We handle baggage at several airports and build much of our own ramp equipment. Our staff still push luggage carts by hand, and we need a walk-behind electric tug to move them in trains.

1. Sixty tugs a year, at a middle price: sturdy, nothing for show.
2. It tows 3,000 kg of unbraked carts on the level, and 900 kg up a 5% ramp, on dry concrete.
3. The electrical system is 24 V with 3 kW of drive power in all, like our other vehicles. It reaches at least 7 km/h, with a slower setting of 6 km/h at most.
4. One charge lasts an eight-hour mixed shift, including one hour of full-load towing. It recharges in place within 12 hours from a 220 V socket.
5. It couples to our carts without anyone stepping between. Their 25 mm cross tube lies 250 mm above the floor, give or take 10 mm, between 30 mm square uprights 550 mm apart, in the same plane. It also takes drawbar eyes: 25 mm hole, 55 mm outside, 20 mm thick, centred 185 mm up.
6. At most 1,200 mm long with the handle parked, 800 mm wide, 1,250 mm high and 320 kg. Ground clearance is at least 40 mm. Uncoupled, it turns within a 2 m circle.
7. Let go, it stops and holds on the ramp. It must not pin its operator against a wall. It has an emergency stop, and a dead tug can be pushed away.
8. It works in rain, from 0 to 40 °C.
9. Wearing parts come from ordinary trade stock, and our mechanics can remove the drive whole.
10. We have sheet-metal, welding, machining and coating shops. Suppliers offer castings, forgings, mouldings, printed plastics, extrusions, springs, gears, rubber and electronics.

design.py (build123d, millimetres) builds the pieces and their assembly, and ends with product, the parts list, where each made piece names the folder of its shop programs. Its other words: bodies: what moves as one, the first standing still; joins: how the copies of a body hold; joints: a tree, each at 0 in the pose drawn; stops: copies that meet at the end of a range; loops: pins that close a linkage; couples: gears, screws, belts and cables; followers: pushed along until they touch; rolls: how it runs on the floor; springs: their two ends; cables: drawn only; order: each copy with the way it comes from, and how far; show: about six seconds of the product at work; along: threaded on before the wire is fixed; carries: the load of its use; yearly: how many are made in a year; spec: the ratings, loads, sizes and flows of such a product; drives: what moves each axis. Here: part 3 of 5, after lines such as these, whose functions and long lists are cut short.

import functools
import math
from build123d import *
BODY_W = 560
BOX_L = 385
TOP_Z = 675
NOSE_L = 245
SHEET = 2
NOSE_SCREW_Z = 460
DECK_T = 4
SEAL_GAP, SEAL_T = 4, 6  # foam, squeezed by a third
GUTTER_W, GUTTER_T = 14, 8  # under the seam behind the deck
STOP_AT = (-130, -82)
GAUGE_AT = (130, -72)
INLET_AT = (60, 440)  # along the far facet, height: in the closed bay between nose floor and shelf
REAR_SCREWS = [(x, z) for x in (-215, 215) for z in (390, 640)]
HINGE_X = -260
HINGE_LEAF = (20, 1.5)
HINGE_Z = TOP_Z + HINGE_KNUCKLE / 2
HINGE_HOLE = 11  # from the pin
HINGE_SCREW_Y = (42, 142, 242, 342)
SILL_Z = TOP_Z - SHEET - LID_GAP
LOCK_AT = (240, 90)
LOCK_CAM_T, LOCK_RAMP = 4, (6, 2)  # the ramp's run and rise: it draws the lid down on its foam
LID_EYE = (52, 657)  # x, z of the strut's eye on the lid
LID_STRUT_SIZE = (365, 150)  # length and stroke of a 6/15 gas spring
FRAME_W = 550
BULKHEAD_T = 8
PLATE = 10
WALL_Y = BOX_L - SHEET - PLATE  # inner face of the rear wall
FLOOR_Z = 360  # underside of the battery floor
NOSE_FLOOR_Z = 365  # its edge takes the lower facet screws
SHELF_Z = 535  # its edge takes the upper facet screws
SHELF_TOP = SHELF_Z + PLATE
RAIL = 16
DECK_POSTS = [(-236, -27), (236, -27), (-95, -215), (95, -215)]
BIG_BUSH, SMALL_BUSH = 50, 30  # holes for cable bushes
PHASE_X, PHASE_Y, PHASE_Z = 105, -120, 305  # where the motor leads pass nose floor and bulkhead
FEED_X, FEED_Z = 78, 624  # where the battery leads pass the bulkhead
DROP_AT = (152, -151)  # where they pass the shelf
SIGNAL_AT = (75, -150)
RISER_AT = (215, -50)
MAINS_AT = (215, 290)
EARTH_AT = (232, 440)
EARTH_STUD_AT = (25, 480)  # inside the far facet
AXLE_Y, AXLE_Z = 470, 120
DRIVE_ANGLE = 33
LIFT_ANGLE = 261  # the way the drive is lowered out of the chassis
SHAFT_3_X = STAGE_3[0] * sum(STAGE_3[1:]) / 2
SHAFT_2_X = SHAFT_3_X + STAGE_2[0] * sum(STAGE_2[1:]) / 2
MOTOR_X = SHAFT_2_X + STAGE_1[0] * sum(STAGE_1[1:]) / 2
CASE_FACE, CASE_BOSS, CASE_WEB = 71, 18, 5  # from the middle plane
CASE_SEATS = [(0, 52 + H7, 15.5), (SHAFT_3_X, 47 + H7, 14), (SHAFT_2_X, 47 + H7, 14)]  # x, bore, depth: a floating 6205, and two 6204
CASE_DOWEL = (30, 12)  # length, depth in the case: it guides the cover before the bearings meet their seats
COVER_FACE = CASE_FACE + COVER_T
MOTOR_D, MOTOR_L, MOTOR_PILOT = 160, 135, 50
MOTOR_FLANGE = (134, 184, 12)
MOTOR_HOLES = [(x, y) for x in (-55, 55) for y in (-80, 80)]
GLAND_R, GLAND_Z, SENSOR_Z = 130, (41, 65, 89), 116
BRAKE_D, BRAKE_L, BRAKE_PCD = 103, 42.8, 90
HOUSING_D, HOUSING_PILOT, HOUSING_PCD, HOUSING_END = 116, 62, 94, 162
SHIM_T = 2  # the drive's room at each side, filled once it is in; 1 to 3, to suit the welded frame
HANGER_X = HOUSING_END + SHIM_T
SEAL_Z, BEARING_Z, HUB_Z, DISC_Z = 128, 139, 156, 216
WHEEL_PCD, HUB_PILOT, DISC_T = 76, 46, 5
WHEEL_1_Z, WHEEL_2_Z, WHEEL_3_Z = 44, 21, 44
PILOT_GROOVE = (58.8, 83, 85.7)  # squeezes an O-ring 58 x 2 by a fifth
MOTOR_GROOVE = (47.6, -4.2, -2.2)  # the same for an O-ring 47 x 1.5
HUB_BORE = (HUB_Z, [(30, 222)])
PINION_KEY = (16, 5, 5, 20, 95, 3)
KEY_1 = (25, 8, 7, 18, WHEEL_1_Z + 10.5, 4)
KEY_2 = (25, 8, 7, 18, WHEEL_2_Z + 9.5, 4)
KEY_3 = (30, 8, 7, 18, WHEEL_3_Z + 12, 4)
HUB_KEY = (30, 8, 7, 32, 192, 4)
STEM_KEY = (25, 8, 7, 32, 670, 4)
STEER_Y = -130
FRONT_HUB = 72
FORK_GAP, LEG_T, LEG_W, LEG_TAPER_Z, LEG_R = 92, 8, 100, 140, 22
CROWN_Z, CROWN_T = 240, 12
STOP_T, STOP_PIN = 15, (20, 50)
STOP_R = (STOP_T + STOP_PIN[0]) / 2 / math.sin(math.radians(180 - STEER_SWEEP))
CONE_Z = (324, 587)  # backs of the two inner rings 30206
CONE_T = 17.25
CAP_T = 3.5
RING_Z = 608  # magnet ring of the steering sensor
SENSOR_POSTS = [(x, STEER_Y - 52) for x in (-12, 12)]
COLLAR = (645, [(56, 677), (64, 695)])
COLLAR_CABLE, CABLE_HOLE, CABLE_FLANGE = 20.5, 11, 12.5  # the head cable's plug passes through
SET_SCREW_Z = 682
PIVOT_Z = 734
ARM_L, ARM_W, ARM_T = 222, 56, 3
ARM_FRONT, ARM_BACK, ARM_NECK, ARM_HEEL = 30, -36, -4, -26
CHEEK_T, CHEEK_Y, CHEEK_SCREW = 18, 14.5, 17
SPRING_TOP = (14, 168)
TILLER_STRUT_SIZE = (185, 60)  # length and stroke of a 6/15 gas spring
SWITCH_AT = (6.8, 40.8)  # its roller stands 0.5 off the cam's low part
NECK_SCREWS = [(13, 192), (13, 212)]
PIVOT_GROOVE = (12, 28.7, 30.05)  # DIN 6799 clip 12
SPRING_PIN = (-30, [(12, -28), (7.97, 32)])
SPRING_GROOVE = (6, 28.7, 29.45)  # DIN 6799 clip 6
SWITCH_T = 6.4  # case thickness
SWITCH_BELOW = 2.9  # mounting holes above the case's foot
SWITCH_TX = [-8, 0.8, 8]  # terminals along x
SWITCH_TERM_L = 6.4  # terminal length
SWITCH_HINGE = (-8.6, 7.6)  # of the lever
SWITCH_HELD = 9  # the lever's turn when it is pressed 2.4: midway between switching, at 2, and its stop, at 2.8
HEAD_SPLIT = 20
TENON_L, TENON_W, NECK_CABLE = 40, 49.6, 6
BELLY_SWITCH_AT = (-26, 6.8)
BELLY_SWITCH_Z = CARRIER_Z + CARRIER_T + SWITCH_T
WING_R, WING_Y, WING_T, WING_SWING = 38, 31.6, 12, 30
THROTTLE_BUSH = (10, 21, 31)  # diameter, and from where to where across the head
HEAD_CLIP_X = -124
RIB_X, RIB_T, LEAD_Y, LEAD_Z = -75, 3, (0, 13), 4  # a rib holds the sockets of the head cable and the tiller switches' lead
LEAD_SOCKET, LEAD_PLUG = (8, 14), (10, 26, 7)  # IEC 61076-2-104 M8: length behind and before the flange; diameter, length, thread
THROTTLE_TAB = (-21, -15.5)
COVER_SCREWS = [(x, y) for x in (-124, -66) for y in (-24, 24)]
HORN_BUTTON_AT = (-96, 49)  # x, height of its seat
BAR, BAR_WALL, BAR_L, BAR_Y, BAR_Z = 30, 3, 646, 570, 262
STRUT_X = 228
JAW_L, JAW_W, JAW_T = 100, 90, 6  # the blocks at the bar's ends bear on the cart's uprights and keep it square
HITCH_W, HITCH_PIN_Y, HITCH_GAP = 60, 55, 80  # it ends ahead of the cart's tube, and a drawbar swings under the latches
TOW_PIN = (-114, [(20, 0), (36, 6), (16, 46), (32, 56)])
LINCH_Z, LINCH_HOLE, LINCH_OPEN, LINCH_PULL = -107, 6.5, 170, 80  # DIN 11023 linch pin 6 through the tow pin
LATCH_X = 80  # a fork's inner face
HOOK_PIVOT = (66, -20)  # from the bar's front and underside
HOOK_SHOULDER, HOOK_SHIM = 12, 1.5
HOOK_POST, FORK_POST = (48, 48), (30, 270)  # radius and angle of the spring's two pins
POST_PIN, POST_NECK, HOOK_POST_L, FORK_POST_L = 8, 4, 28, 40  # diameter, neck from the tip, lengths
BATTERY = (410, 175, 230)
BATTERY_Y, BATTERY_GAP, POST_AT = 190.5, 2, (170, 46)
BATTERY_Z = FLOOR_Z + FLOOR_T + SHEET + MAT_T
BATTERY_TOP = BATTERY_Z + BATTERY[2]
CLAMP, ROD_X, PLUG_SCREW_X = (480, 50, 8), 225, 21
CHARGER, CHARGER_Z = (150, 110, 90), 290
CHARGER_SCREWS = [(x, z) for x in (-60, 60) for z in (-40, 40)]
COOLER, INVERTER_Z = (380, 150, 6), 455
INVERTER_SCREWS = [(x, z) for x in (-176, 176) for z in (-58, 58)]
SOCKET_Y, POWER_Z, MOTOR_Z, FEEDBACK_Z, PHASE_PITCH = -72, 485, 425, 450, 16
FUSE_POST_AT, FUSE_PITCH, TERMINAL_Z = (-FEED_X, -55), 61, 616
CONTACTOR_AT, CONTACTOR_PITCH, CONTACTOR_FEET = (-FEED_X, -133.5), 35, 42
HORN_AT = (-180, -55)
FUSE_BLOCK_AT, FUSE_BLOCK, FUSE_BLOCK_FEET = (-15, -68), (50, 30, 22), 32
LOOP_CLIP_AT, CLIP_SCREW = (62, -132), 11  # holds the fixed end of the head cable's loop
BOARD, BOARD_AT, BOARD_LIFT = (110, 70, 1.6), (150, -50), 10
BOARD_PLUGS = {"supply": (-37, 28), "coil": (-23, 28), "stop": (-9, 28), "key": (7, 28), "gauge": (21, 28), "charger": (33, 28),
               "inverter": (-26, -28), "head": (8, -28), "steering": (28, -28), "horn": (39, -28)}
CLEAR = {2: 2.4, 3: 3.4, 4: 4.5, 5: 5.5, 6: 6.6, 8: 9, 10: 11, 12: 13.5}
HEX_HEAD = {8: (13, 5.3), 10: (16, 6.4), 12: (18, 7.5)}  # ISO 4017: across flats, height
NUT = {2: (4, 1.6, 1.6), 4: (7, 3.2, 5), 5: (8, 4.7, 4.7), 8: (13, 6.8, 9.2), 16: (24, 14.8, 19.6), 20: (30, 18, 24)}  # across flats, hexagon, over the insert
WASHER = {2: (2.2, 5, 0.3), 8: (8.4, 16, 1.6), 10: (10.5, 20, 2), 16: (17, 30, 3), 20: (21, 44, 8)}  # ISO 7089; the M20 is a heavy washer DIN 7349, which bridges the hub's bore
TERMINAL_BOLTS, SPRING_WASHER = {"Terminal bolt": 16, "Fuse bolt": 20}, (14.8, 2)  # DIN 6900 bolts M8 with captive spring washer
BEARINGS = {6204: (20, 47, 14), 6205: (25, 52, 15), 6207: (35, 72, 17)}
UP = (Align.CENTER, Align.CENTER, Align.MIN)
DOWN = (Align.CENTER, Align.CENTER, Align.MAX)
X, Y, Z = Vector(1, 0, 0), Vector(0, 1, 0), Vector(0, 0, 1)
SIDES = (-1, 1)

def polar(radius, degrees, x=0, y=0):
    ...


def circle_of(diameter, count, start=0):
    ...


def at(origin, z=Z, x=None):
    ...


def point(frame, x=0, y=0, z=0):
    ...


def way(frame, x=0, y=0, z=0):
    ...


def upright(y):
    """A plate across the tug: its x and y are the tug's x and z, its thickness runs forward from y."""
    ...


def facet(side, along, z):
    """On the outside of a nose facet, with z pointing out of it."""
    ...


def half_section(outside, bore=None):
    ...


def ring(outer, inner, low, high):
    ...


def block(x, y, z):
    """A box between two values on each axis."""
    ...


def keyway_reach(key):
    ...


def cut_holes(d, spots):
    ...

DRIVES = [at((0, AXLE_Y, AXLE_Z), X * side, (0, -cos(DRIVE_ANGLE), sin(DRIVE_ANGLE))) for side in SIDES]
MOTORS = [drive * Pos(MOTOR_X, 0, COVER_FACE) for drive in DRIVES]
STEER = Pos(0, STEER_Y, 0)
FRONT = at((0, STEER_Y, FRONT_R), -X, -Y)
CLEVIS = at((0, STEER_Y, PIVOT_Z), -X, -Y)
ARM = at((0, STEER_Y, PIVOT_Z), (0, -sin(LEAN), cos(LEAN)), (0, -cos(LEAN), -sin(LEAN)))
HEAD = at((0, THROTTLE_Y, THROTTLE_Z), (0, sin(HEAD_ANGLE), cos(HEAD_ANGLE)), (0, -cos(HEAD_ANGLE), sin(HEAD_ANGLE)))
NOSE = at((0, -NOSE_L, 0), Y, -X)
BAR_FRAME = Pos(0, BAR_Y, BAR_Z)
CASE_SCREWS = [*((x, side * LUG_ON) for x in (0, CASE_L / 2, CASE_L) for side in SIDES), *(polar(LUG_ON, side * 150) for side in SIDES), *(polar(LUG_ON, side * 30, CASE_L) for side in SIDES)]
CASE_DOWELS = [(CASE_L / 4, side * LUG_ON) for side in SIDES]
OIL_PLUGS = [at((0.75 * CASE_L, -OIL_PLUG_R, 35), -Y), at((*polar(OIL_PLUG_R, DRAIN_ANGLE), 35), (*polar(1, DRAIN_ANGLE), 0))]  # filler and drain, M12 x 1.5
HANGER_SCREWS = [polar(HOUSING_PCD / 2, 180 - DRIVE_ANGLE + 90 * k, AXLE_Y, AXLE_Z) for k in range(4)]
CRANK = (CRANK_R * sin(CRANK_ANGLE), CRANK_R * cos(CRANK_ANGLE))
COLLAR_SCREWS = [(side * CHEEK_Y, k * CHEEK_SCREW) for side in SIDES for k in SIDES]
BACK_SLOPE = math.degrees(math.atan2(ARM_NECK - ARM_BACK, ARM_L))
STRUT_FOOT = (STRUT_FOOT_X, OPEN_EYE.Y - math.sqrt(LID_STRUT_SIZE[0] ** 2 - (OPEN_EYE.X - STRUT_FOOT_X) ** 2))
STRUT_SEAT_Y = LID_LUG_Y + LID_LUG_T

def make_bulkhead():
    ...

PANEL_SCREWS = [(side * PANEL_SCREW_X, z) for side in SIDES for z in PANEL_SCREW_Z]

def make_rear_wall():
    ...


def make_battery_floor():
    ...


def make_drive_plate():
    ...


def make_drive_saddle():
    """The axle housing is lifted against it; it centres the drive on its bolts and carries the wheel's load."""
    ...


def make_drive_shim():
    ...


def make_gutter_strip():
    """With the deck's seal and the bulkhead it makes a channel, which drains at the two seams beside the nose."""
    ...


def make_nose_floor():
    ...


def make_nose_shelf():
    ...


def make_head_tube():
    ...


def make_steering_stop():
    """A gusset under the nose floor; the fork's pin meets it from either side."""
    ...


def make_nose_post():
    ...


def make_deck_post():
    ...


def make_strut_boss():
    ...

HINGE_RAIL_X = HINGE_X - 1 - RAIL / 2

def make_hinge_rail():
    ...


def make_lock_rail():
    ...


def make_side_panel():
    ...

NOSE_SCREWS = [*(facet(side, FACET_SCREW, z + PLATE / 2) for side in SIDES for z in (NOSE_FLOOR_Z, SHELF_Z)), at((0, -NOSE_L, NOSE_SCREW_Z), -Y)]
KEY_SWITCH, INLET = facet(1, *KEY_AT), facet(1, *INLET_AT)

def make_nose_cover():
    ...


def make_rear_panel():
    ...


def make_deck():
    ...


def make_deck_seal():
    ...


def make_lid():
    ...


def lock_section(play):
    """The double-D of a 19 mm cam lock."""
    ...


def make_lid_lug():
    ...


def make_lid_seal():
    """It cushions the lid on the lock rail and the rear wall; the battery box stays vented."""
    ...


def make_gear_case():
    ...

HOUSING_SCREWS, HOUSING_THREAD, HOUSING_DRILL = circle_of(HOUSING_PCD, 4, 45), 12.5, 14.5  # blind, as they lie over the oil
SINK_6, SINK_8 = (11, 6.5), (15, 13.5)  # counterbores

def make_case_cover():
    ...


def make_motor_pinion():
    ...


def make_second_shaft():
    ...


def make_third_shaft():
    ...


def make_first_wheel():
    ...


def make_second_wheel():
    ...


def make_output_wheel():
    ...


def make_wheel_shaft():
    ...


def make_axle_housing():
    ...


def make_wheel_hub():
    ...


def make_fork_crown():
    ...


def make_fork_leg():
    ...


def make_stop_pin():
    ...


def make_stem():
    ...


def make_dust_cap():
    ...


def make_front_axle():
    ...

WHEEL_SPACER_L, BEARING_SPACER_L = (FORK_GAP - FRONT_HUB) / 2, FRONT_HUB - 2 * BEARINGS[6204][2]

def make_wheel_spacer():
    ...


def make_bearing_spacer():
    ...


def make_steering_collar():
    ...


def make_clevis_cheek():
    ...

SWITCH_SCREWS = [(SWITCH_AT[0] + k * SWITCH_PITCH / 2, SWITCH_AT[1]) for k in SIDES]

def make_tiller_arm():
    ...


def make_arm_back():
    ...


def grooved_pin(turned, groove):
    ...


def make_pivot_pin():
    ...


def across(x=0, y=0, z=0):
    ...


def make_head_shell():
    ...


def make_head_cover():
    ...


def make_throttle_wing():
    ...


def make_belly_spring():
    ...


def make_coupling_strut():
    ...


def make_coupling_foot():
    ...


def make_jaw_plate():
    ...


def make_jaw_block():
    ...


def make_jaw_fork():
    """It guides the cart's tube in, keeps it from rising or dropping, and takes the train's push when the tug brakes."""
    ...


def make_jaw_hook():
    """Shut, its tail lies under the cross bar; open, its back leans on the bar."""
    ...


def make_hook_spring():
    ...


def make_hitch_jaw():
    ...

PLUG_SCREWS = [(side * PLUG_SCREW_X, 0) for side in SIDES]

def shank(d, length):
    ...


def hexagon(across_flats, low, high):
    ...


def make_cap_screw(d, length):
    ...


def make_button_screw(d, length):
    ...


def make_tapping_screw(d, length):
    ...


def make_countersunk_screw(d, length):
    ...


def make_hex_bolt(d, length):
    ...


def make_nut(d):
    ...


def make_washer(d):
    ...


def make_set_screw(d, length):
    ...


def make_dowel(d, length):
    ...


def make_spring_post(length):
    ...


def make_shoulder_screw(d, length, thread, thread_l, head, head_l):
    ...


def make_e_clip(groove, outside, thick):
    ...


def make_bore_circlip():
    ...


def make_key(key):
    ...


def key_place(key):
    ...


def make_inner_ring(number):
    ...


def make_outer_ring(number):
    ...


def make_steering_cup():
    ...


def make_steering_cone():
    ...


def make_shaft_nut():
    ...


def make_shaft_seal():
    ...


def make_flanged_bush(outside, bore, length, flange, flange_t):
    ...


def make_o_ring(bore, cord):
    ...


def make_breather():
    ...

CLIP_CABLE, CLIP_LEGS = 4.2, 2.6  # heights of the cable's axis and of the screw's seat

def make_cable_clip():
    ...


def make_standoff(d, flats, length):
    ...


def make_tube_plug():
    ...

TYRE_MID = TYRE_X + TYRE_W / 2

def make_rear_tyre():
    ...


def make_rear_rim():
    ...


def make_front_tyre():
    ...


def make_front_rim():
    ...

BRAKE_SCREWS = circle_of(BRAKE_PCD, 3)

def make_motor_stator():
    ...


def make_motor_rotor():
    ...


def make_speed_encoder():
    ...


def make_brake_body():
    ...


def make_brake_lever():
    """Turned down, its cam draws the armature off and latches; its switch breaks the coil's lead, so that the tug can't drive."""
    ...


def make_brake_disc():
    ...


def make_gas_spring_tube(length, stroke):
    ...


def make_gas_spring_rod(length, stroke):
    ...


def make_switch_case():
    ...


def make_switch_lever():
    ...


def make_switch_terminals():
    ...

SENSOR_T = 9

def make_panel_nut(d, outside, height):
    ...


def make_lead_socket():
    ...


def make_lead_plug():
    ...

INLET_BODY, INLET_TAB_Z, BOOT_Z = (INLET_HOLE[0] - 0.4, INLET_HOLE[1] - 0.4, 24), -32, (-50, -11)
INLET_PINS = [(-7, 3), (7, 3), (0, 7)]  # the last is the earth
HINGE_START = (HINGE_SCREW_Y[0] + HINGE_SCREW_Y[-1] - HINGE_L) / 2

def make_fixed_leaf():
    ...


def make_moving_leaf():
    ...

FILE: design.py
LOCK_DEEP = TOP_Z - SILL_Z + RAIL


def make_lock_body():
    with BuildPart() as body:
        Cylinder(11, 2.5, align=UP)
        extrude(lock_section(0), amount=1 - LOCK_DEEP)
        Cylinder(6.05, 2 * LOCK_DEEP, mode=Mode.SUBTRACT)
        Cylinder(7.55, 2.5, align=UP, mode=Mode.SUBTRACT)
    return body.part


def make_lock_plug():
    with BuildPart() as plug:
        Cylinder(7.5, 2.5, align=UP)
        Cylinder(6, LOCK_DEEP, align=DOWN)
        Box(8, 8, LOCK_DEEP + LOCK_CAM_T, align=DOWN)
        Box(8, 1.6, 10, mode=Mode.SUBTRACT)  # key slot
    return plug.part


def make_lock_cam():
    reach, radius, (run, rise) = 26, 8, LOCK_RAMP
    with BuildPart() as cam:
        with BuildSketch(Plane.XY.offset(-LOCK_DEEP)):
            with Locations((reach / 2, 0)):
                SlotCenterToCenter(reach, 2 * radius)
        extrude(amount=-LOCK_CAM_T)
        add(block((radius, 2 * reach), (-radius, radius), (-LOCK_DEEP - rise, -LOCK_DEEP)), mode=Mode.SUBTRACT)
        with Locations((reach, 0, -LOCK_DEEP)):
            Cone(radius, radius - run, rise, align=DOWN)  # run-up ramp
        with Locations((0, 0, -LOCK_DEEP)):
            Box(8, 8, LOCK_CAM_T, align=DOWN, mode=Mode.SUBTRACT)
            add(ring(15, 12, 0, 0.95))
            add(hexagon(12, -LOCK_CAM_T - 3, -LOCK_CAM_T))  # its screw
    return cam.part


BATTERY_POSTS = [(side * POST_AT[0], -POST_AT[1]) for side in SIDES]
POST_H = 6


def make_battery():
    length, width, height = BATTERY
    with BuildPart() as battery:
        with BuildSketch():
            RectangleRounded(length - 3, width - 3, 6)
        extrude(amount=height - 24)
        with BuildSketch(Plane.XY.offset(height - 24)):
            RectangleRounded(length, width, 8)
        extrude(amount=24)
        with Locations(*[(x, y, height + POST_H) for x, y in BATTERY_POSTS]):
            Cylinder(10, POST_H, align=DOWN)
            Cylinder(4, 16, align=DOWN, mode=Mode.SUBTRACT)
    return battery.part


LUG_L, LUG_T, LUG_H = 36, 3, 7


def make_cable_lug():
    with BuildPart() as lug:
        with BuildSketch():
            Circle(8.5)
            Rectangle(17, 12, align=(Align.MIN, Align.CENTER))
            Circle(4.2, mode=Mode.SUBTRACT)
        extrude(amount=LUG_T)
        with Locations(at((LUG_L, 0, LUG_H), X)):
            Cylinder(LUG_H, 21, align=DOWN)
    return lug.part


def make_terminal_bolt(length):
    with BuildPart() as bolt:
        add(ring(SPRING_WASHER[0], 7, 0, SPRING_WASHER[1]))
        with Locations((0, 0, SPRING_WASHER[1])):
            add(make_hex_bolt(8, length))
    return bolt.part


def make_terminal_cap():
    """It is pushed over the bolt's head, and covers lug and post."""
    seat, (flats, head) = LUG_T + SPRING_WASHER[1], HEX_HEAD[8]
    with BuildPart() as cap:
        with Locations((0, 0, 1 - POST_H)):
            Cylinder(12.5, POST_H + seat + head + 1, align=UP)
            Cylinder(10.5, POST_H + seat - 1, align=UP, mode=Mode.SUBTRACT)
        add(hexagon(flats - 0.4, seat, seat + head), mode=Mode.SUBTRACT)
        add(block((0, 13), (-8.7, 8.7), (-POST_H, LUG_T + 0.3)), mode=Mode.SUBTRACT)
    return cap.part


RING_T, RING_REACH, LOCK_WASHER_T = 0.8, 3.6, 0.6  # a ring terminal's reach is in screw diameters
STUD_FLANGE = (6.5, 1)


def make_ring_terminal(d):
    with BuildPart() as lug:
        with BuildSketch():
            Circle(d)
            Rectangle(2.4 * d, 0.8 * d, align=(Align.MIN, Align.CENTER))
            Circle(d / 2 + 0.15, mode=Mode.SUBTRACT)
        extrude(amount=RING_T)
        with Locations(at((RING_REACH * d, 0, d / 2), X)):
            Cylinder(d / 2, 1.6 * d, align=DOWN)
    return lug.part


def make_earth_stud():
    with BuildPart() as stud:
        Cylinder(STUD_FLANGE[0] / 2, STUD_FLANGE[1], align=UP)
        Cylinder(2.5, 12, align=UP)
    return stud.part


PLUG_Y, PLUG_H, PLUG_POLE = (-45, 15, 65), 24, 9


def make_tug_plug():
    with BuildPart() as plug:
        add(block((-27, 27), PLUG_Y[:2], (0, PLUG_H)))
        chamfer(plug.edges().filter_by(Axis.Y).group_by(Axis.Z)[-1], 1)
        add(block((-16, 16), (-10, PLUG_Y[1]), (4, PLUG_H - 4)), mode=Mode.SUBTRACT)
        with Locations(*PLUG_SCREWS):
            Cylinder(CLEAR[5] / 2, PLUG_H, align=UP, mode=Mode.SUBTRACT)
    return plug.part


def make_battery_plug():
    with BuildPart() as plug:
        add(block((-27, 27), PLUG_Y[1:], (0.5, PLUG_H)))
        chamfer(plug.edges().filter_by(Axis.Y), 1)
        add(block((-16.05, 16.05), (-9, PLUG_Y[1]), (4, PLUG_H - 4)))
    return plug.part


def make_fuse_post():
    with BuildPart() as post:
        revolve(half_section((0, [(32, 12), (24, 59), (30, TERMINAL_Z - SHELF_TOP)])), Axis.Z)
        add(shank(8, 9))
        with Locations((0, 0, TERMINAL_Z - SHELF_TOP)):
            Cylinder(4, 16, align=DOWN, mode=Mode.SUBTRACT)
    return post.part


FUSE_T = 1.5


def make_main_fuse():
    with BuildPart() as fuse:
        with BuildSketch():
            SlotCenterToCenter(FUSE_PITCH, 20)
            add(cut_holes(8.5, [(k * FUSE_PITCH / 2, 0) for k in SIDES]), mode=Mode.SUBTRACT)
        extrude(amount=FUSE_T)
        add(block((-15, 15), (-11, 11), (-3, 6)))
    return fuse.part


def make_fuse_block():
    with BuildPart() as fuses:
        with BuildSketch():
            RectangleRounded(2 * FUSE_BLOCK_FEET + 12, FUSE_BLOCK[1], 4)
            add(cut_holes(CLEAR[5], [(k * FUSE_BLOCK_FEET, 0) for k in SIDES]), mode=Mode.SUBTRACT)
        extrude(amount=3)
        Box(*FUSE_BLOCK, align=UP)
    return fuses.part


def make_contactor():
    high = TERMINAL_Z - SHELF_TOP
    with BuildPart() as contactor:
        with BuildSketch():
            RectangleRounded(44, 2 * CONTACTOR_FEET + 14, 5)
            add(cut_holes(CLEAR[5], [(0, k * CONTACTOR_FEET) for k in SIDES]), mode=Mode.SUBTRACT)
        extrude(amount=2)
        Cylinder(22, 40, align=UP)  # coil
        with BuildSketch(Plane.XY.offset(40)):
            RectangleRounded(44, 64, 5)
        extrude(amount=high - 45)
        with Locations(*[(0, k * CONTACTOR_PITCH / 2, high) for k in SIDES]):
            Cylinder(9, 5, align=DOWN)
            Cylinder(4, 16, align=DOWN, mode=Mode.SUBTRACT)
    return contactor.part


PHASE_SOCKETS = [(side * (PHASE_X + k * PHASE_PITCH), MOTOR_Z) for side in SIDES for k in (-1, 0, 1)]
FEEDBACK_SOCKETS = [(side * (PHASE_X + k * PHASE_PITCH / 2), FEEDBACK_Z) for side in SIDES for k in SIDES]


def make_inverter():
    deep = -SOCKET_Y - COOLER[2]
    with BuildPart() as inverter:
        with BuildSketch():
            RectangleRounded(COOLER[0] - 8, COOLER[1] - 10, 6)
            add(cut_holes(CLEAR[6], INVERTER_SCREWS), mode=Mode.SUBTRACT)
        extrude(amount=8)
        with BuildSketch():
            RectangleRounded(332, 132, 10)
        extrude(amount=deep - 10)
        chamfer(inverter.edges().group_by(Axis.Z)[-1], 3)
        for d, sockets in ((20, [(side * DROP_AT[0], POWER_Z) for side in SIDES]), (14, PHASE_SOCKETS), (10, FEEDBACK_SOCKETS)):
            with Locations(*[(x, z - INVERTER_Z, deep) for x, z in sockets]):
                Cylinder(d / 2, 12, align=DOWN)
        with Locations((SIGNAL_AT[0], POWER_Z - INVERTER_Z, deep)):
            Box(40, 18, 12, align=DOWN)
    return inverter.part


def make_charger():
    width, height, deep = CHARGER
    with BuildPart() as charger:
        with BuildSketch():
            RectangleRounded(width, height, 6)
        extrude(amount=deep)
        with Locations(*[(0, y, deep) for y in range(-40, 41, 10)]):
            Box(width, 6, 14, align=DOWN, mode=Mode.SUBTRACT)  # cooling fins
        with Locations(*CHARGER_SCREWS):
            Cylinder(3, 12, align=UP, mode=Mode.SUBTRACT)
    return charger.part


def make_horn():
    with BuildPart() as horn:
        Cylinder(26, 26, align=UP)
        fillet(horn.edges().group_by(Axis.Z)[-1], 5)
        with Locations((0, 0, 26)):
            Cylinder(6, 3, align=DOWN, mode=Mode.SUBTRACT)
        add(shank(6, 9))
    return horn.part


def make_steering_sensor():
    with BuildPart() as sensor:
        with BuildSketch():
            with Locations((0, -40)):
                RectangleRounded(36, 36, 3)
            add(cut_holes(CLEAR[4], [(x, y - STEER_Y) for x, y in SENSOR_POSTS]), mode=Mode.SUBTRACT)
        extrude(amount=8)
    return sensor.part


def strut_places(tube_eye, rod_eye, size):
    """The tube's and the rod's place for a gas spring between two eyes."""
    run = rod_eye.position - tube_eye.position
    tube = at(tube_eye.position, way(tube_eye, z=1), run)
    return tube, tube * Pos(run.length - size[0], 0, 0)


def upended(side, inner, thick, y=0, z=0):
    """A plate along the tug, this far from the middle: its x and y are the tug's y and z."""
    return at((side * (inner + thick / 2) - thick / 2, y, z), X, Y)


def latch(side, inward, y=0, z=0):
    """Beside a jaw's fork, measured from its inner face and the hook's pivot, with z pointing to the middle."""
    return BAR_FRAME * at((side * (LATCH_X - inward), HOOK_PIVOT[0] + y, HOOK_PIVOT[1] + z), X * -side)


CRANK_PIN = CLEVIS * Pos(*CRANK)
SPRING_EYE = ARM * across(SPRING_TOP[0], 0, SPRING_TOP[1])
TILLER_TUBE, TILLER_ROD = strut_places(SPRING_EYE, CRANK_PIN, TILLER_STRUT_SIZE)
STRUT_SEATS = [at((x, STRUT_SEAT_Y, z), Y) for x, z in (LID_EYE, STRUT_FOOT)]
LID_STRUT_Y = STRUT_SEAT_Y + WASHER[8][2] + 5.2
LID_PINS = [at((x, LID_STRUT_Y, z), Y, X) for x, z in (LID_EYE, STRUT_FOOT)]
LID_TUBE, LID_ROD = strut_places(*LID_PINS, LID_STRUT_SIZE)
TILLER_SWITCHES = [ARM * at((SWITCH_AT[0], y, SWITCH_AT[1]), -Y, -X) for y in (SWITCH_T - ARM_W / 2 + ARM_T, ARM_W / 2 - ARM_T)]
BELLY_SWITCH = HEAD * at((*BELLY_SWITCH_AT, BELLY_SWITCH_Z), -Z, -Y)
BELLY_LEVER = BELLY_SWITCH * Pos(*SWITCH_HINGE) * Rot(0, 0, -SWITCH_HELD) * Pos(*SWITCH_HINGE).inverse()
LEAD_SOCKETS = [HEAD * at((RIB_X, y, LEAD_Z), X, Z) for y in LEAD_Y]
LEAD_PLUGS = [place * Pos(0, 0, LEAD_PLUG[2] - LEAD_SOCKET[1]) for place in LEAD_SOCKETS]
BRAKE_LEVERS = [motor * Location((0, 0, MOTOR_L), (0, 0, side * DRIVE_ANGLE)) for side, motor in zip(SIDES, MOTORS)]
THROTTLE_SENSOR = HEAD * Pos(0, THROTTLE_TAB[1] - SENSOR_T / 2, 0)
WINGS = [HEAD * at((0, side * WING_Y, 0), Y * side, X) for side in SIDES]
HORN_BUTTON = HEAD * Pos(HORN_BUTTON_AT[0], 0, HORN_BUTTON_AT[1])
BATTERIES = [Location((0, BATTERY_Y + side * (BATTERY[1] + BATTERY_GAP) / 2, BATTERY_Z), (0, 0, 90 + 90 * side)) for side in SIDES]
POST_Y = [point(place, 0, -POST_AT[1]).Y for place in BATTERIES]
CLAMP_TOP = Pos(0, BATTERY_Y, BATTERY_TOP + CLAMP[2])
LUGS = [*(at((-POST_AT[0], y, BATTERY_TOP + POST_H), Z, Y * -k) for y, k in zip(POST_Y, SIDES)),
        at((POST_AT[0], POST_Y[0], BATTERY_TOP + POST_H), Z, Y), at((POST_AT[0], POST_Y[1], BATTERY_TOP + POST_H), Z, -X),
        at((*FUSE_POST_AT, TERMINAL_Z + FUSE_T), Z, Y), at((CONTACTOR_AT[0], CONTACTOR_AT[1] - CONTACTOR_PITCH / 2, TERMINAL_Z), Z, -X)]
TAP_LUG = at((CONTACTOR_AT[0], CONTACTOR_AT[1] + CONTACTOR_PITCH / 2, TERMINAL_Z + FUSE_T), Z, (*polar(1, 30), 0))

TERMINALS = [*(LUGS[n] * Pos(0, 0, LUG_T) for n in (0, 1, 2, 3, 5)), TAP_LUG * Pos(0, 0, RING_T)]
CABLE_CLIPS = [at((*LOOP_CLIP_AT, RING_Z), Z, -X), HEAD * at((HEAD_CLIP_X, 0, LEAD_Z - CLIP_CABLE), Z, -Y),
               at((*DROP_AT, NOSE_FLOOR_Z + PLATE), Z, way(INLET, z=1)) * Pos(-CLIP_SCREW, 0, 0)]
EARTH_SCREW = at((EARTH_AT[0], 0, EARTH_AT[1]), -Y, -Z)
EARTH_STUD = at(point(facet(1, *EARTH_STUD_AT), z=-SHEET), way(INLET, z=-1), -Z)
EARTH_LUGS = [EARTH_SCREW * Pos(0, 0, LOCK_WASHER_T), EARTH_STUD * Pos(0, 0, STUD_FLANGE[1])]
JAWS = [BAR_FRAME * Pos(side * (BAR_L - JAW_L) / 2, 0, 0) for side in SIDES]
HOOK_OFF = (HOOK_SHOULDER + HOOK_SHIM - PLATE) / 2  # from the fork to the hook
LATCH_FORKS = [BAR_FRAME * upended(side, LATCH_X, PLATE, *HOOK_PIVOT) for side in SIDES]
LATCH_HOOKS = [BAR_FRAME * upended(side, LATCH_X - HOOK_OFF - PLATE, PLATE, *HOOK_PIVOT) for side in SIDES]
HOOK_SCREWS = [latch(side, 0) for side in SIDES]
FORK_POSTS = [latch(side, -PLATE, *polar(*FORK_POST)) for side in SIDES]
HOOK_POSTS = [latch(side, FORK_POST_L - PLATE - HOOK_POST_L, *polar(*HOOK_POST)) for side in SIDES]  # their necks lie in line with the fork posts'
SPRING_WAY = Vector(0, *polar(*HOOK_POST)) - Vector(0, *polar(*FORK_POST))
HOOK_SPRINGS = [at(point(post, z=FORK_POST_L - POST_NECK), SPRING_WAY) * Pos(0, 0, POST_PIN / 2) for post in FORK_POSTS]
HITCH = BAR_FRAME * Pos(0, HITCH_PIN_Y, 0)
LINCH = HITCH * at((-TOW_PIN[1][0][0] / 2, 0, LINCH_Z), -X, Y)
LID_LOCK = Pos(*LOCK_AT, TOP_Z)
SEAT_X = [x for x, _, _ in CASE_SEATS[1:]]
GEAR_BEARINGS = [drive * Pos(x, 0, z) for drive in DRIVES for z in (CASE_BOSS - BEARINGS[6204][2], CASE_FACE) for x in SEAT_X]
FRONT_BEARINGS = [FRONT * Pos(0, 0, z) for z in (-FRONT_HUB / 2, BEARING_SPACER_L / 2)]
STEERING_BEARINGS = [at((0, STEER_Y, z + k * CONE_T), Z * -k) for z, k in zip(CONE_Z, (1, -1))]


def routed(corners, radius, body="frame"):
    """Points and directions of a cable that runs through these corners on bends of this radius."""
    corners = [Vector(c) for c in corners]
    ways = [(b - a).normalized() for a, b in zip(corners, corners[1:])]
    stops = [(corners[0], ways[0])]
    for corner, before, after in zip(corners[1:], ways, ways[1:]):
        reach = radius * math.tan(math.radians(before.get_angle(after) / 2))
        stops += [(corner - before * reach, before), (corner + after * reach, after)]
    stops.append((corners[-1], ways[-1]))
    kept = [s for s, following in zip(stops, stops[1:]) if (following[0] - s[0]).length > 1.5 or s is stops[0]] + stops[-1:]
    return [[body, [round(v, 2) for v in p], [round(v, 4) for v in w]] for p, w in kept]


def cable(d, colour, *corners, body="frame"):
    return {"d": d, "finish": f"{colour} rubber", "through": routed(corners, 3.15 * d, body)}


def mouth(lug):
    return point(LUGS[lug], LUG_L, 0, LUG_H)


def into_ring(lug, d, run):
    return [point(lug, RING_REACH * d + ahead, 0, d / 2) for ahead in (run, 0)]


def into_fuses(x, y, rise):
    return [(FUSE_BLOCK_AT[0] + x, FUSE_BLOCK_AT[1] + y, SHELF_TOP + FUSE_BLOCK[2] + z) for z in (rise, 0)]


def board_plug(name, rise=0):
    x, y = BOARD_PLUGS[name]
    return Vector(BOARD_AT[0] + x, BOARD_AT[1] + y, SHELF_TOP + BOARD_LIFT + BOARD[2] + rise)


def from_board(name, rise):
    return board_plug(name), board_plug(name, rise)


def motor_lead(d, colour, socket, outward, end):
    """From a socket of the inverter down through the nose floor and the bulkhead, to a gland at the motor."""
    x, z = socket
    y, level = PHASE_Y - outward, PHASE_Z - outward
    ahead = point(end, 32)
    return cable(d, colour, (x, SOCKET_Y, z), (x, y, z), (x, y, level), (x, 30, level), (ahead.X, ahead.Y - 55, ahead.Z), ahead, point(end))


def harness():
    feed_y, plug_z = BATTERY_Y + PLUG_Y[0], FEED_Z
    drop_x, drop_y = DROP_AT
    charger_x, riser = CHARGER[0] / 2, RISER_AT
    cables = [
        cable(11, "black", mouth(0), mouth(0) + Y * 25, (-POST_AT[0], BATTERY_Y, FEED_Z), mouth(1) - Y * 25, mouth(1)),
        cable(11, "black", mouth(2), mouth(2) + Y * 25, (85, 200, plug_z), (85, 295, plug_z), (PLUG_POLE, 295, plug_z), (PLUG_POLE, BATTERY_Y + PLUG_Y[2], plug_z)),
        cable(11, "red", mouth(3), mouth(3) - X * 25, (-PLUG_POLE, POST_Y[1], plug_z), (-PLUG_POLE, BATTERY_Y + PLUG_Y[2], plug_z)),
        cable(11, "red", (-PLUG_POLE, feed_y, plug_z), (-PLUG_POLE, 120, plug_z), (-FEED_X, 45, mouth(4).Z), mouth(4)),
        cable(11, "red", mouth(5), (-drop_x, drop_y, mouth(5).Z), (-drop_x, drop_y, POWER_Z), (-drop_x, SOCKET_Y, POWER_Z)),
        cable(11, "black", (PLUG_POLE, feed_y, plug_z), (PLUG_POLE, 120, plug_z), (FEED_X, 45, FEED_Z), (FEED_X, -80, FEED_Z), (drop_x, drop_y, FEED_Z), (drop_x, drop_y, POWER_Z), (drop_x, SOCKET_Y, POWER_Z)),
    ]
    for side, motor in zip(SIDES, MOTORS):
        cables += [motor_lead(8, "orange", (side * (PHASE_X + (k - 1) * PHASE_PITCH), MOTOR_Z), 0, motor * Pos(GLAND_R, 0, z)) for k, z in enumerate(GLAND_Z)]
        cables.append(motor_lead(5, "grey", (side * (PHASE_X - PHASE_PITCH / 2), FEEDBACK_Z), 12, motor * Pos(MOTOR_D / 2 + 18, 0, SENSOR_Z)))
        cables.append(motor_lead(4, "black", (side * (PHASE_X + PHASE_PITCH / 2), FEEDBACK_Z), 12, motor * Pos(BRAKE_D / 2, 0, MOTOR_L + 24)))
    (mains_x, mains_z), low, bay_z = MAINS_AT, CHARGER_Z - 40, NOSE_FLOOR_Z + PLATE + 27
    earth_pin = [point(INLET, *INLET_PINS[2], z) for z in (INLET_TAB_Z, -62)]
    to_chassis, to_cover = (into_ring(lug, 5, 20) for lug in EARTH_LUGS)
    cables += [
        cable(6, "black", (charger_x, 55, low), (140, 55, low), (mains_x - 7, 55, mains_z - 4), (mains_x - 7, riser[1], mains_z - 4), (mains_x - 7, riser[1], bay_z),
              *(point(CABLE_CLIPS[2], 0, y, CLIP_CABLE) for y in (25, -32)), point(facet(1, INLET_AT[0], bay_z), z=-72), *(point(INLET, 0, 1, z) for z in (-72, INLET_TAB_Z))),
        cable(3, "green", *earth_pin, point(INLET, 30, INLET_PINS[2][1], -62), *(point(facet(1, along, bay_z), z=-12) for along in (110, 235)), *to_chassis),
        cable(3, "green", *earth_pin, point(INLET, EARTH_STUD_AT[0] - INLET_AT[0], INLET_PINS[2][1], -62), *to_cover),
        cable(5, "red", (charger_x, 70, low), (140, 70, low), (mains_x + 6, 70, mains_z - 2), (mains_x + 6, riser[1] - 6, mains_z - 2), (riser[0], riser[1] - 6, 335), (riser[0], riser[1] - 6, 512), (185, -100, 512),
              (SIGNAL_AT[0], SIGNAL_AT[1] + 8, 512), (SIGNAL_AT[0], SIGNAL_AT[1] + 8, 590), (70, -74, 590), *into_fuses(15, -6, 23)),
        cable(5, "black", (charger_x, 84, low), (140, 84, low), (mains_x - 4, 84, mains_z + 6), (mains_x - 4, riser[1] + 6, mains_z + 6), (riser[0], riser[1] + 6, 335), (riser[0], riser[1] + 6, POWER_Z - 9),
              (195, -105, POWER_Z - 9), (drop_x, -105, POWER_Z - 9), (drop_x, SOCKET_Y, POWER_Z - 9)),
        cable(5, "red", *reversed(into_ring(TAP_LUG, 8, 12)), *into_fuses(-15, 0, 33)),
        cable(4, "grey", (charger_x, 40, low + 12), (140, 40, low + 12), (mains_x + 3, 40, mains_z + 6), (mains_x + 3, riser[1], mains_z + 6), (*riser, 335), (*riser, 592), board_plug("charger", 35), board_plug("charger")),
        cable(7, "grey", *from_board("inverter", 45), (*SIGNAL_AT, 602), (*SIGNAL_AT, POWER_Z), (SIGNAL_AT[0], SOCKET_Y, POWER_Z)),
        cable(4, "red", *from_board("supply", 36), *into_fuses(15, 6, 30)),
        cable(3, "black", *from_board("supply", 50), (drop_x + 9, -100, 618), (drop_x + 9, drop_y, 605), (drop_x + 9, drop_y, POWER_Z), (drop_x + 9, SOCKET_Y, POWER_Z)),
        cable(4, "blue", *from_board("coil", 28), (-30, -50, 580), (CONTACTOR_AT[0], -85, 570), (CONTACTOR_AT[0], CONTACTOR_AT[1] + 22, 570)),
        cable(4, "yellow", *from_board("stop", 46), (-40, -30, 604), (-110, -28, 600), (*STOP_AT, 596), (*STOP_AT, TOP_Z - 47)),
        cable(4, "white", *from_board("key", 40), point(KEY_SWITCH, 0, 0, -68), point(KEY_SWITCH, 0, 0, -45)),
        cable(4, "grey", *from_board("gauge", 36), (*GAUGE_AT, 605), (*GAUGE_AT, TOP_Z - 36)),
        cable(3, "black", *from_board("horn", 24), (60, -62, 574), (-30, -24, 562), (-130, -22, 560), (HORN_AT[0] + 26, HORN_AT[1], 560)),
        cable(3, "grey", *from_board("steering", 34), (110, -180, 604), (45, STEER_Y - 45, RING_Z + 4), (18, STEER_Y - 45, RING_Z + 4)),
    ]
    (head_socket, switch_socket), (head_plug, switch_plug) = LEAD_SOCKETS, LEAD_PLUGS
    tags, tail = LEAD_SOCKET[0], -LEAD_PLUG[1]
    loop_clip = [point(CABLE_CLIPS[0], 0, y, CLIP_CABLE) for y in (-45, 33)]
    slack = [*from_board("head", 55), *loop_clip, (45, -205, 634), (-40, -190, 634), (-42, STEER_Y + COLLAR_CABLE, 624), (-20, STEER_Y + COLLAR_CABLE, 624)]
    up_collar = [["steering", [0, STEER_Y + COLLAR_CABLE, z], [0, 0, 1]] for z in (COLLAR[0] - 1, PIVOT_Z - 20)]
    up_arm = [point(ARM, -15, 0, 50), point(ARM, -2, 0, 160), point(ARM, NECK_CABLE - 2, 0, 190), point(HEAD, HEAD_CLIP_X - 16, 0, LEAD_Z), point(head_plug, z=tail)]
    cables.append({"d": 6, "finish": "black rubber", "through": routed(slack, 19) + up_collar + routed(up_arm, 19, "tiller")})
    tip, (common, opens, closes) = -SWITCH_BELOW - SWITCH_TERM_L, SWITCH_TX
    for side, switch, contact in zip(SIDES, TILLER_SWITCHES, (opens, closes)):
        for colour, terminal, k in (("blue", contact, 1), ("brown", common, -1)):
            neck = [point(ARM, NECK_CABLE - k, side * 7, z) for z in (190, 269 + k)]
            cables.append(cable(1.5, colour, *(point(switch, terminal, y, SWITCH_T / 2) for y in (tip, -25)), point(ARM, -k, side * 13, 150), point(ARM, 1 - k, side * 8, 174), *neck,
                                *(point(switch_plug, k, -side, tail - back) for back in (9, 0)), body="tiller"))
    for colour, terminal, k in zip(("brown", "blue", "grey"), SWITCH_TX, (-1, 0, 1)):
        cables.append(cable(1.5, colour, point(BELLY_SWITCH, terminal, tip, SWITCH_T / 2), *(point(BELLY_SWITCH, terminal, tip - 6, z) for z in (SWITCH_T / 2, -8)),
                            *(point(head_socket, -2.5, 2 * k, tags + ahead) for ahead in (20, 0)), body="tiller"))
    cables += [cable(1.5, colour, *(point(HORN_BUTTON, 0, 1.5 * k, z) for z in (-30, -35)), *(point(head_socket, x, -1.5 * k, tags + ahead) for x, ahead in ((10, 7), (0, 7), (0, 0))), body="tiller")
               for colour, k in zip(("blue", "brown"), SIDES)]
    cables += [cable(2, "grey", *(point(socket, z=tags + ahead) for socket, ahead in ((switch_socket, 0), (switch_socket, 10), (head_socket, 10), (head_socket, 0))), body="tiller"),
               cable(3, "black", *(point(head_socket, 0, 2, tags + ahead) for ahead in (0, 10)), *(point(HEAD, x, THROTTLE_TAB[1], LEAD_Z) for x in (-32, -12.4)), body="tiller")]
    return cables


if __name__ == "__main__":
    drive_plate, deck_post, side_panel, fork_leg = make_drive_plate(), make_deck_post(), make_side_panel(), make_fork_leg()
    case_cover, axle_housing, wheel_shaft, wheel_hub = make_case_cover(), make_axle_housing(), make_wheel_shaft(), make_wheel_hub()
    motor_pinion, second_shaft, third_shaft = make_motor_pinion(), make_second_shaft(), make_third_shaft()
    first_wheel, second_wheel, output_wheel = make_first_wheel(), make_second_wheel(), make_output_wheel()
    stator, rotor, encoder, brake_body, brake_disc = make_motor_stator(), make_motor_rotor(), make_speed_encoder(), make_brake_body(), make_brake_disc()
    rear_tyre, rear_rim, shaft_seal, circlip = make_rear_tyre(), make_rear_rim(), make_shaft_seal(), make_bore_circlip()
    inner, outer = {n: make_inner_ring(n) for n in BEARINGS}, {n: make_outer_ring(n) for n in BEARINGS}
    gear_key, long_key, pinion_key = make_key(KEY_1), make_key(HUB_KEY), make_key(PINION_KEY)
    cup, cone, dust_cap, shaft_nut, wheel_spacer = make_steering_cup(), make_steering_cone(), make_dust_cap(), make_shaft_nut(), make_wheel_spacer()
    cheek, pivot_bush, wing, belly_spring = make_clevis_cheek(), make_flanged_bush(18, 16.06, 17, 24, 1), make_throttle_wing(), make_belly_spring()
    strut_screw, throttle_bush, cable_clip = make_shoulder_screw(8, 12, 6, 11, 13, 5.5), ring(THROTTLE_BUSH[0], 8.03, *THROTTLE_BUSH[1:]), make_cable_clip()
    housing_o_ring, motor_o_ring = make_o_ring(58, 2), make_o_ring(47, 1.5)
    switch_case, lever, terminals = make_switch_case(), make_switch_lever(), make_switch_terminals()
    strut, foot, jaw_plate, jaw_block, hitch_jaw, tube_plug = make_coupling_strut(), make_coupling_foot(), make_jaw_plate(), make_jaw_block(), make_hitch_jaw(), make_tube_plug()
    jaw_fork, jaw_hook, hook_spring, fork_post, hook_post = make_jaw_fork(), make_jaw_hook(), make_hook_spring(), make_spring_post(FORK_POST_L), make_spring_post(HOOK_POST_L)
    hook_screw, hook_shim = make_shoulder_screw(10, HOOK_SHOULDER, 8, 13, 16, 7), ring(16, 10.1, 0, HOOK_SHIM)
    saddle, drive_shim, brake_lever = make_drive_saddle(), make_drive_shim(), make_brake_lever()
    lead_socket, lead_plug, socket_nut = make_lead_socket(), make_lead_plug(), make_panel_nut(8, 10, 2.5)
    battery, lug, big_bush, small_bush = make_battery(), make_cable_lug(), make_flanged_bush(BIG_BUSH, 45, 14, 55, 2), make_flanged_bush(SMALL_BUSH, 25, 14, 35, 2)
    cap = functools.cache(make_cap_screw)
    button = functools.cache(make_button_screw)
    bolt = functools.cache(make_hex_bolt)
    tapping = functools.cache(make_tapping_screw)
    nut, washer = {d: make_nut(d) for d in NUT}, {d: make_washer(d) for d in WASHER}
    dowel, wing_screw, deck_screw = make_dowel(6, CASE_DOWEL[0]), make_set_screw(4, 10), make_countersunk_screw(4, 12)
    anchor, tie_rod, insert, sleeve = make_shoulder_screw(10, 20, 8, 13, 16, 7), shank(8, 270), ring(7, 6, -8, 0), ring(12, 8.2, 0, 19.6)
    earth_lug, lock_washer = make_ring_terminal(5), ring(10, 5.3, 0, LOCK_WASHER_T)
    terminal_cap, terminal_bolt = make_terminal_cap(), make_terminal_bolt(TERMINAL_BOLTS["Terminal bolt"])
    board_post, sensor_post = make_standoff(3, 5.5, BOARD_LIFT), make_standoff(4, 7, RING_Z - SHELF_TOP)
    switches = [*TILLER_SWITCHES, BELLY_SWITCH]
    switch_screws = [ARM * at((x, side * ARM_W / 2, z), Y * side) for side in SIDES for x, z in SWITCH_SCREWS]
    neck_screws = [ARM * at((x, 0, z), Y * side) for side in SIDES for x, z in NECK_SCREWS]
    coupling_feet = [at((side * STRUT_X, WALL_Y + PLATE, BAR_Z + BAR / 2), Y, -X) for side in SIDES]
    hinge = Pos(HINGE_X, HINGE_START, HINGE_Z)
    assembly = Compound(children=[
        upright(BULKHEAD_T) * make_bulkhead(),  # Bulkhead-1
        upright(WALL_Y + PLATE) * make_rear_wall(),  # Rear wall-1
        Pos(0, 0, FLOOR_Z) * make_battery_floor(),  # Battery floor-1
        *[upended(side, HANGER_X, PLATE) * drive_plate for side in SIDES],  # Drive plate
        *[upended(side, HANGER_X - PLATE, PLATE, AXLE_Y, AXLE_Z) * Rot(0, 0, 270 - LIFT_ANGLE) * saddle for side in SIDES],  # Drive saddle
        *[upended(side, HOUSING_END, SHIM_T) * drive_shim for side in SIDES],  # Drive shim
        Pos(0, 0, NOSE_FLOOR_Z) * make_nose_floor(),  # Nose floor-1
        Pos(0, 0, SHELF_Z) * make_nose_shelf(),  # Nose shelf-1
        Pos(0, 0, TOP_Z - DECK_T - SEAL_GAP - GUTTER_T) * make_gutter_strip(),  # Gutter strip-1
        STEER * make_head_tube(),  # Head tube-1
        at((-STOP_T / 2, 0, 0), X, Y) * make_steering_stop(),  # Steering stop-1
        at((0, SHEET - NOSE_L, NOSE_SCREW_Z), -Y) * make_nose_post(),  # Nose post-1
        *[Pos(x, y, TOP_Z - DECK_T) * deck_post for x, y in DECK_POSTS],  # Deck post
        STRUT_SEATS[1] * make_strut_boss(),  # Strut boss-1
        Pos(HINGE_RAIL_X, BULKHEAD_T, TOP_Z) * make_hinge_rail(),  # Hinge rail-1
        Pos((FRAME_W - RAIL) / 2, BULKHEAD_T, SILL_Z) * make_lock_rail(),  # Lock rail-1
        *[at((side * BODY_W / 2, (BOX_L - SHEET) / 2, 0), X * -side, Y * -side) * side_panel for side in SIDES],  # Side panel
        NOSE * make_nose_cover(),  # Nose cover-1
        upright(BOX_L) * make_rear_panel(),  # Rear panel-1
        Pos(0, 0, TOP_Z - DECK_T) * make_deck(),  # Deck-1
        Pos(0, 0, TOP_Z - DECK_T - SEAL_T) * make_deck_seal(),  # Deck seal-1
        Pos(0, 0, TOP_Z - SHEET) * make_lid(),  # Lid-1
        upright(STRUT_SEAT_Y) * Pos(*LID_EYE) * make_lid_lug(),  # Lid lug-1
        Pos(0, 0, SILL_Z) * make_lid_seal(),  # Lid seal-1
        *[at((x, y, z), Y * k) * button(6, 10) for y, k in ((-SHEET, -1), (BOX_L, 1)) for x, z in PANEL_SCREWS],  # Panel screw
        *[at((x, BOX_L, z), Y) * button(6, 10) for x, z in REAR_SCREWS],  # Panel screw
        *[place * button(6, 12) for place in NOSE_SCREWS],  # Nose screw
        *[Pos(x, y, TOP_Z) * deck_screw for x, y in DECK_POSTS],  # Deck screw
        hinge * make_fixed_leaf(),  # Hinge fixed leaf-1
        hinge * make_moving_leaf(),  # Hinge moving leaf-1
        *[Pos(HINGE_X - HINGE_HOLE, y, TOP_Z + HINGE_LEAF[1]) * button(4, 8) for y in HINGE_SCREW_Y],  # Rail screw
        *[Pos(HINGE_X + HINGE_HOLE, y, TOP_Z + HINGE_LEAF[1]) * button(4, 10) for y in HINGE_SCREW_Y],  # Lid screw
        *[at((HINGE_X + HINGE_HOLE, y, TOP_Z - SHEET), -Z) * nut[4] for y in HINGE_SCREW_Y],  # Lid nut
        LID_LOCK * make_lock_body(),  # Lock body-1
        LID_LOCK * Pos(0, 0, -SHEET) * make_panel_nut(19, 22, 3),  # Lock nut-1
        LID_LOCK * make_lock_plug(),  # Lock plug-1
        LID_LOCK * make_lock_cam(),  # Lock cam-1
        LID_TUBE * make_gas_spring_tube(*LID_STRUT_SIZE),  # Lid strut tube-1
        LID_ROD * make_gas_spring_rod(*LID_STRUT_SIZE),  # Lid strut rod-1
        *[seat * strut_screw for seat in STRUT_SEATS],  # Strut screw
        *[seat * washer[8] for seat in STRUT_SEATS],  # Washer M8
        DRIVES[1] * make_gear_case(),  # Gear case-1
        DRIVES[1] * OIL_PLUGS[0] * make_breather(),  # Breather-1
        DRIVES[1] * OIL_PLUGS[1] * make_set_screw(12, 10),  # Drain plug-1
        *[drive * Pos(0, 0, CASE_FACE) * case_cover for drive in DRIVES],  # Case cover
        *[drive * Pos(x, y, CASE_FACE - CASE_DOWEL[1]) * dowel for drive in DRIVES for x, y in CASE_DOWELS],  # Case dowel
        *[drive * Pos(x, y, COVER_FACE - SINK_6[1]) * cap(6, 25) for drive in DRIVES for x, y in CASE_SCREWS],  # Case screw
        *[drive * Pos(MOTOR_X, 0, 0) * motor_pinion for drive in DRIVES],  # Motor pinion
        *[drive * Pos(SHAFT_2_X, 0, 0) * second_shaft for drive in DRIVES],  # Second shaft
        *[drive * Pos(SHAFT_3_X, 0, 0) * third_shaft for drive in DRIVES],  # Third shaft
        *[drive * wheel_shaft for drive in DRIVES],  # Wheel shaft
        *[drive * Pos(SHAFT_2_X, 0, WHEEL_1_Z) * first_wheel for drive in DRIVES],  # First wheel
        *[drive * Pos(SHAFT_3_X, 0, WHEEL_2_Z) * second_wheel for drive in DRIVES],  # Second wheel
        *[drive * Pos(0, 0, WHEEL_3_Z) * output_wheel for drive in DRIVES],  # Output wheel
        *[drive * Pos(MOTOR_X, 0, 0) * key_place(PINION_KEY) * pinion_key for drive in DRIVES],  # Pinion key
        *[drive * Pos(x, 0, 0) * key_place(key) * gear_key for drive in DRIVES for x, key in ((SHAFT_2_X, KEY_1), (SHAFT_3_X, KEY_2), (0, KEY_3))],  # Gear key
        *[place * long_key for place in (*(drive * key_place(HUB_KEY) for drive in DRIVES), STEER * key_place(STEM_KEY))],  # Hub key
        *[place * inner[6204] for place in GEAR_BEARINGS + FRONT_BEARINGS],  # Inner ring 6204
        *[place * outer[6204] for place in GEAR_BEARINGS + FRONT_BEARINGS],  # Outer ring 6204
        *[drive * Pos(0, 0, CASE_BOSS - BEARINGS[6205][2]) * inner[6205] for drive in DRIVES],  # Inner ring 6205
        *[drive * Pos(0, 0, CASE_BOSS - BEARINGS[6205][2]) * outer[6205] for drive in DRIVES],  # Outer ring 6205
        *[drive * Pos(0, 0, BEARING_Z) * inner[6207] for drive in DRIVES],  # Inner ring 6207
        *[drive * Pos(0, 0, BEARING_Z) * outer[6207] for drive in DRIVES],  # Outer ring 6207
        *[drive * axle_housing for drive in DRIVES],  # Axle housing
        *[drive * Pos(x, y, HOUSING_END - SINK_8[1]) * cap(8, 70) for drive in DRIVES for x, y in HOUSING_SCREWS],  # Housing screw
        *[drive * Pos(0, 0, sum(PILOT_GROOVE[1:]) / 2) * housing_o_ring for drive in DRIVES],  # Housing O-ring
        *[motor * Pos(0, 0, sum(MOTOR_GROOVE[1:]) / 2) * motor_o_ring for motor in MOTORS],  # Motor O-ring
        *[drive * Pos(0, 0, SEAL_Z) * shaft_seal for drive in DRIVES],  # Shaft seal
        *[drive * Pos(0, 0, HUB_Z) * circlip for drive in DRIVES],  # Circlip
        *[at((side * (HANGER_X + PLATE), y, z), X * side) * bolt(10, 25) for side in SIDES for y, z in HANGER_SCREWS],  # Drive bolt
        *[motor * stator for motor in MOTORS],  # Motor stator
        *[motor * rotor for motor in MOTORS],  # Motor rotor
        *[motor * Pos(x, y, MOTOR_FLANGE[2]) * cap(8, 25) for motor in MOTORS for x, y in MOTOR_HOLES],  # Motor screw
        *[motor * at((MOTOR_D / 2 + 2, 0, SENSOR_Z), X) * encoder for motor in MOTORS],  # Speed encoder
        *[motor * Pos(0, 0, MOTOR_L) * brake_body for motor in MOTORS],  # Brake body
        *[motor * Pos(0, 0, MOTOR_L) * brake_disc for motor in MOTORS],  # Brake disc
        *[place * brake_lever for place in BRAKE_LEVERS],  # Brake lever
        *[motor * Pos(x, y, MOTOR_L + BRAKE_L) * cap(5, 50) for motor in MOTORS for x, y in BRAKE_SCREWS],  # Brake screw
        *[drive * wheel_hub for drive in DRIVES],  # Wheel hub
        *[drive * Pos(0, 0, HUB_BORE[1][0][1]) * washer[20] for drive in DRIVES],  # Hub washer
        *[drive * Pos(0, 0, HUB_BORE[1][0][1] + WASHER[20][2]) * nut[20] for drive in DRIVES],  # Hub nut
        *[drive * Pos(0, 0, TYRE_MID) * rear_rim for drive in DRIVES],  # Rear rim
        *[drive * Pos(0, 0, TYRE_MID) * rear_tyre for drive in DRIVES],  # Rear tyre
        *[drive * Pos(x, y, DISC_Z + DISC_T) * bolt(12, 20) for drive in DRIVES for x, y in circle_of(WHEEL_PCD, 4, 45)],  # Wheel bolt
        STEER * Pos(0, 0, CROWN_Z) * make_fork_crown(),  # Fork crown-1
        *[FRONT * Pos(0, 0, z) * fork_leg for z in (FORK_GAP / 2, -FORK_GAP / 2 - LEG_T)],  # Fork leg
        STEER * Pos(0, -STOP_R, CROWN_Z) * make_stop_pin(),  # Stop pin-1
        STEER * make_stem(),  # Stem-1
        *[place * cup for place in STEERING_BEARINGS],  # Steering cup
        *[place * cone for place in STEERING_BEARINGS],  # Steering cone
        *[at((0, STEER_Y, z - k * CAP_T), Z * k) * dust_cap for z, k in zip(CONE_Z, (1, -1))],  # Dust cap
        *[STEER * Pos(0, 0, CONE_Z[1] + CAP_T + 7 * k) * shaft_nut for k in (0, 1)],  # Stem nut
        STEER * ring(41, 28.05, RING_Z - 2, RING_Z + 8),  # Magnet ring-1
        STEER * Pos(0, 0, RING_Z) * make_steering_sensor(),  # Steering sensor-1
        *[Pos(x, y, SHELF_TOP) * sensor_post for x, y in SENSOR_POSTS],  # Sensor post
        *[Pos(x, y, RING_Z + 8) * cap(4, 16) for x, y in SENSOR_POSTS],  # Sensor screw
        FRONT * make_front_tyre(),  # Front tyre-1
        FRONT * make_front_rim(),  # Front rim-1
        FRONT * Pos(0, 0, -BEARING_SPACER_L / 2) * make_bearing_spacer(),  # Bearing spacer-1
        *[FRONT * Pos(0, 0, z) * wheel_spacer for z in (FRONT_HUB / 2, -FORK_GAP / 2)],  # Wheel spacer
        FRONT * make_front_axle(),  # Front axle-1
        FRONT * Pos(0, 0, FORK_GAP / 2 + LEG_T) * washer[16],  # Axle washer-1
        FRONT * Pos(0, 0, FORK_GAP / 2 + LEG_T + WASHER[16][2]) * nut[16],  # Axle nut-1
        STEER * make_steering_collar(),  # Steering collar-1
        STEER * at((keyway_reach(STEM_KEY) - 0.3 + 16, 0, SET_SCREW_Z), X) * make_set_screw(8, 16),  # Collar set screw-1

        *[STEER * at((x, y, COLLAR[0]), -Z) * cap(6, 60) for x, y in COLLAR_SCREWS],  # Clevis screw
        *[CLEVIS * Pos(0, 0, -side * CHEEK_Y - CHEEK_T / 2) * cheek for side in SIDES],  # Clevis cheek
        *[at((side * (CHEEK_Y + CHEEK_T / 2), STEER_Y, PIVOT_Z), X * side) * pivot_bush for side in SIDES],  # Pivot bush
        STEER * at((0, COLLAR_CABLE, COLLAR[0]), -Z) * make_flanged_bush(CABLE_HOLE, 7, 11, CABLE_FLANGE, 1),  # Collar bush-1
        CRANK_PIN * Pos(0, 0, -22.5) * make_dowel(8, 45),  # Crank pin-1
        ARM * make_tiller_arm(),  # Tiller arm-1
        ARM * Location((ARM_BACK, 0, 0), (0, BACK_SLOPE - 90, 0)) * Rot(180, 0, 0) * make_arm_back(),  # Arm back-1
        ARM * across() * make_pivot_pin(),  # Pivot pin-1
        ARM * across(y=PIVOT_GROOVE[1]) * make_e_clip(12, 23, 1.3),  # Pivot clip-1
        SPRING_EYE * grooved_pin(SPRING_PIN, SPRING_GROOVE),  # Spring pin-1
        SPRING_EYE * Pos(0, 0, SPRING_GROOVE[1]) * make_e_clip(6, 12, 0.7),  # Spring clip-1
        *[SPRING_EYE * Pos(0, 0, z) * sleeve for z in (-24.8, 5.2)],  # Spring sleeve
        TILLER_TUBE * make_gas_spring_tube(*TILLER_STRUT_SIZE),  # Tiller spring tube-1
        TILLER_ROD * make_gas_spring_rod(*TILLER_STRUT_SIZE),  # Tiller spring rod-1
        *[place * switch_case for place in switches],  # Switch case
        *[place * lever for place in (*TILLER_SWITCHES, BELLY_LEVER)],  # Switch lever
        *[place * terminals for place in switches],  # Switch terminals
        *[place * washer[2] for place in switch_screws],  # Switch washer
        *[place * Pos(0, 0, WASHER[2][2]) * cap(2, 12) for place in switch_screws],  # Switch screw
        *[ARM * at((x, side * (ARM_W / 2 - ARM_T - SWITCH_T), z), Y * -side) * nut[2] for side in SIDES for x, z in SWITCH_SCREWS],  # Switch nut
        HEAD * make_head_shell(),  # Head shell-1
        HEAD * make_head_cover(),  # Head cover-1
        *[place * Pos(0, 0, TENON_W / 2) * insert for place in neck_screws],  # Neck insert
        *[place * Pos(0, 0, ARM_W / 2) * button(6, 10) for place in neck_screws],  # Neck screw
        *[HEAD * Pos(x, y, HEAD_SPLIT + 5) * tapping(3.5, 16) for x, y in COVER_SCREWS],  # Head screw
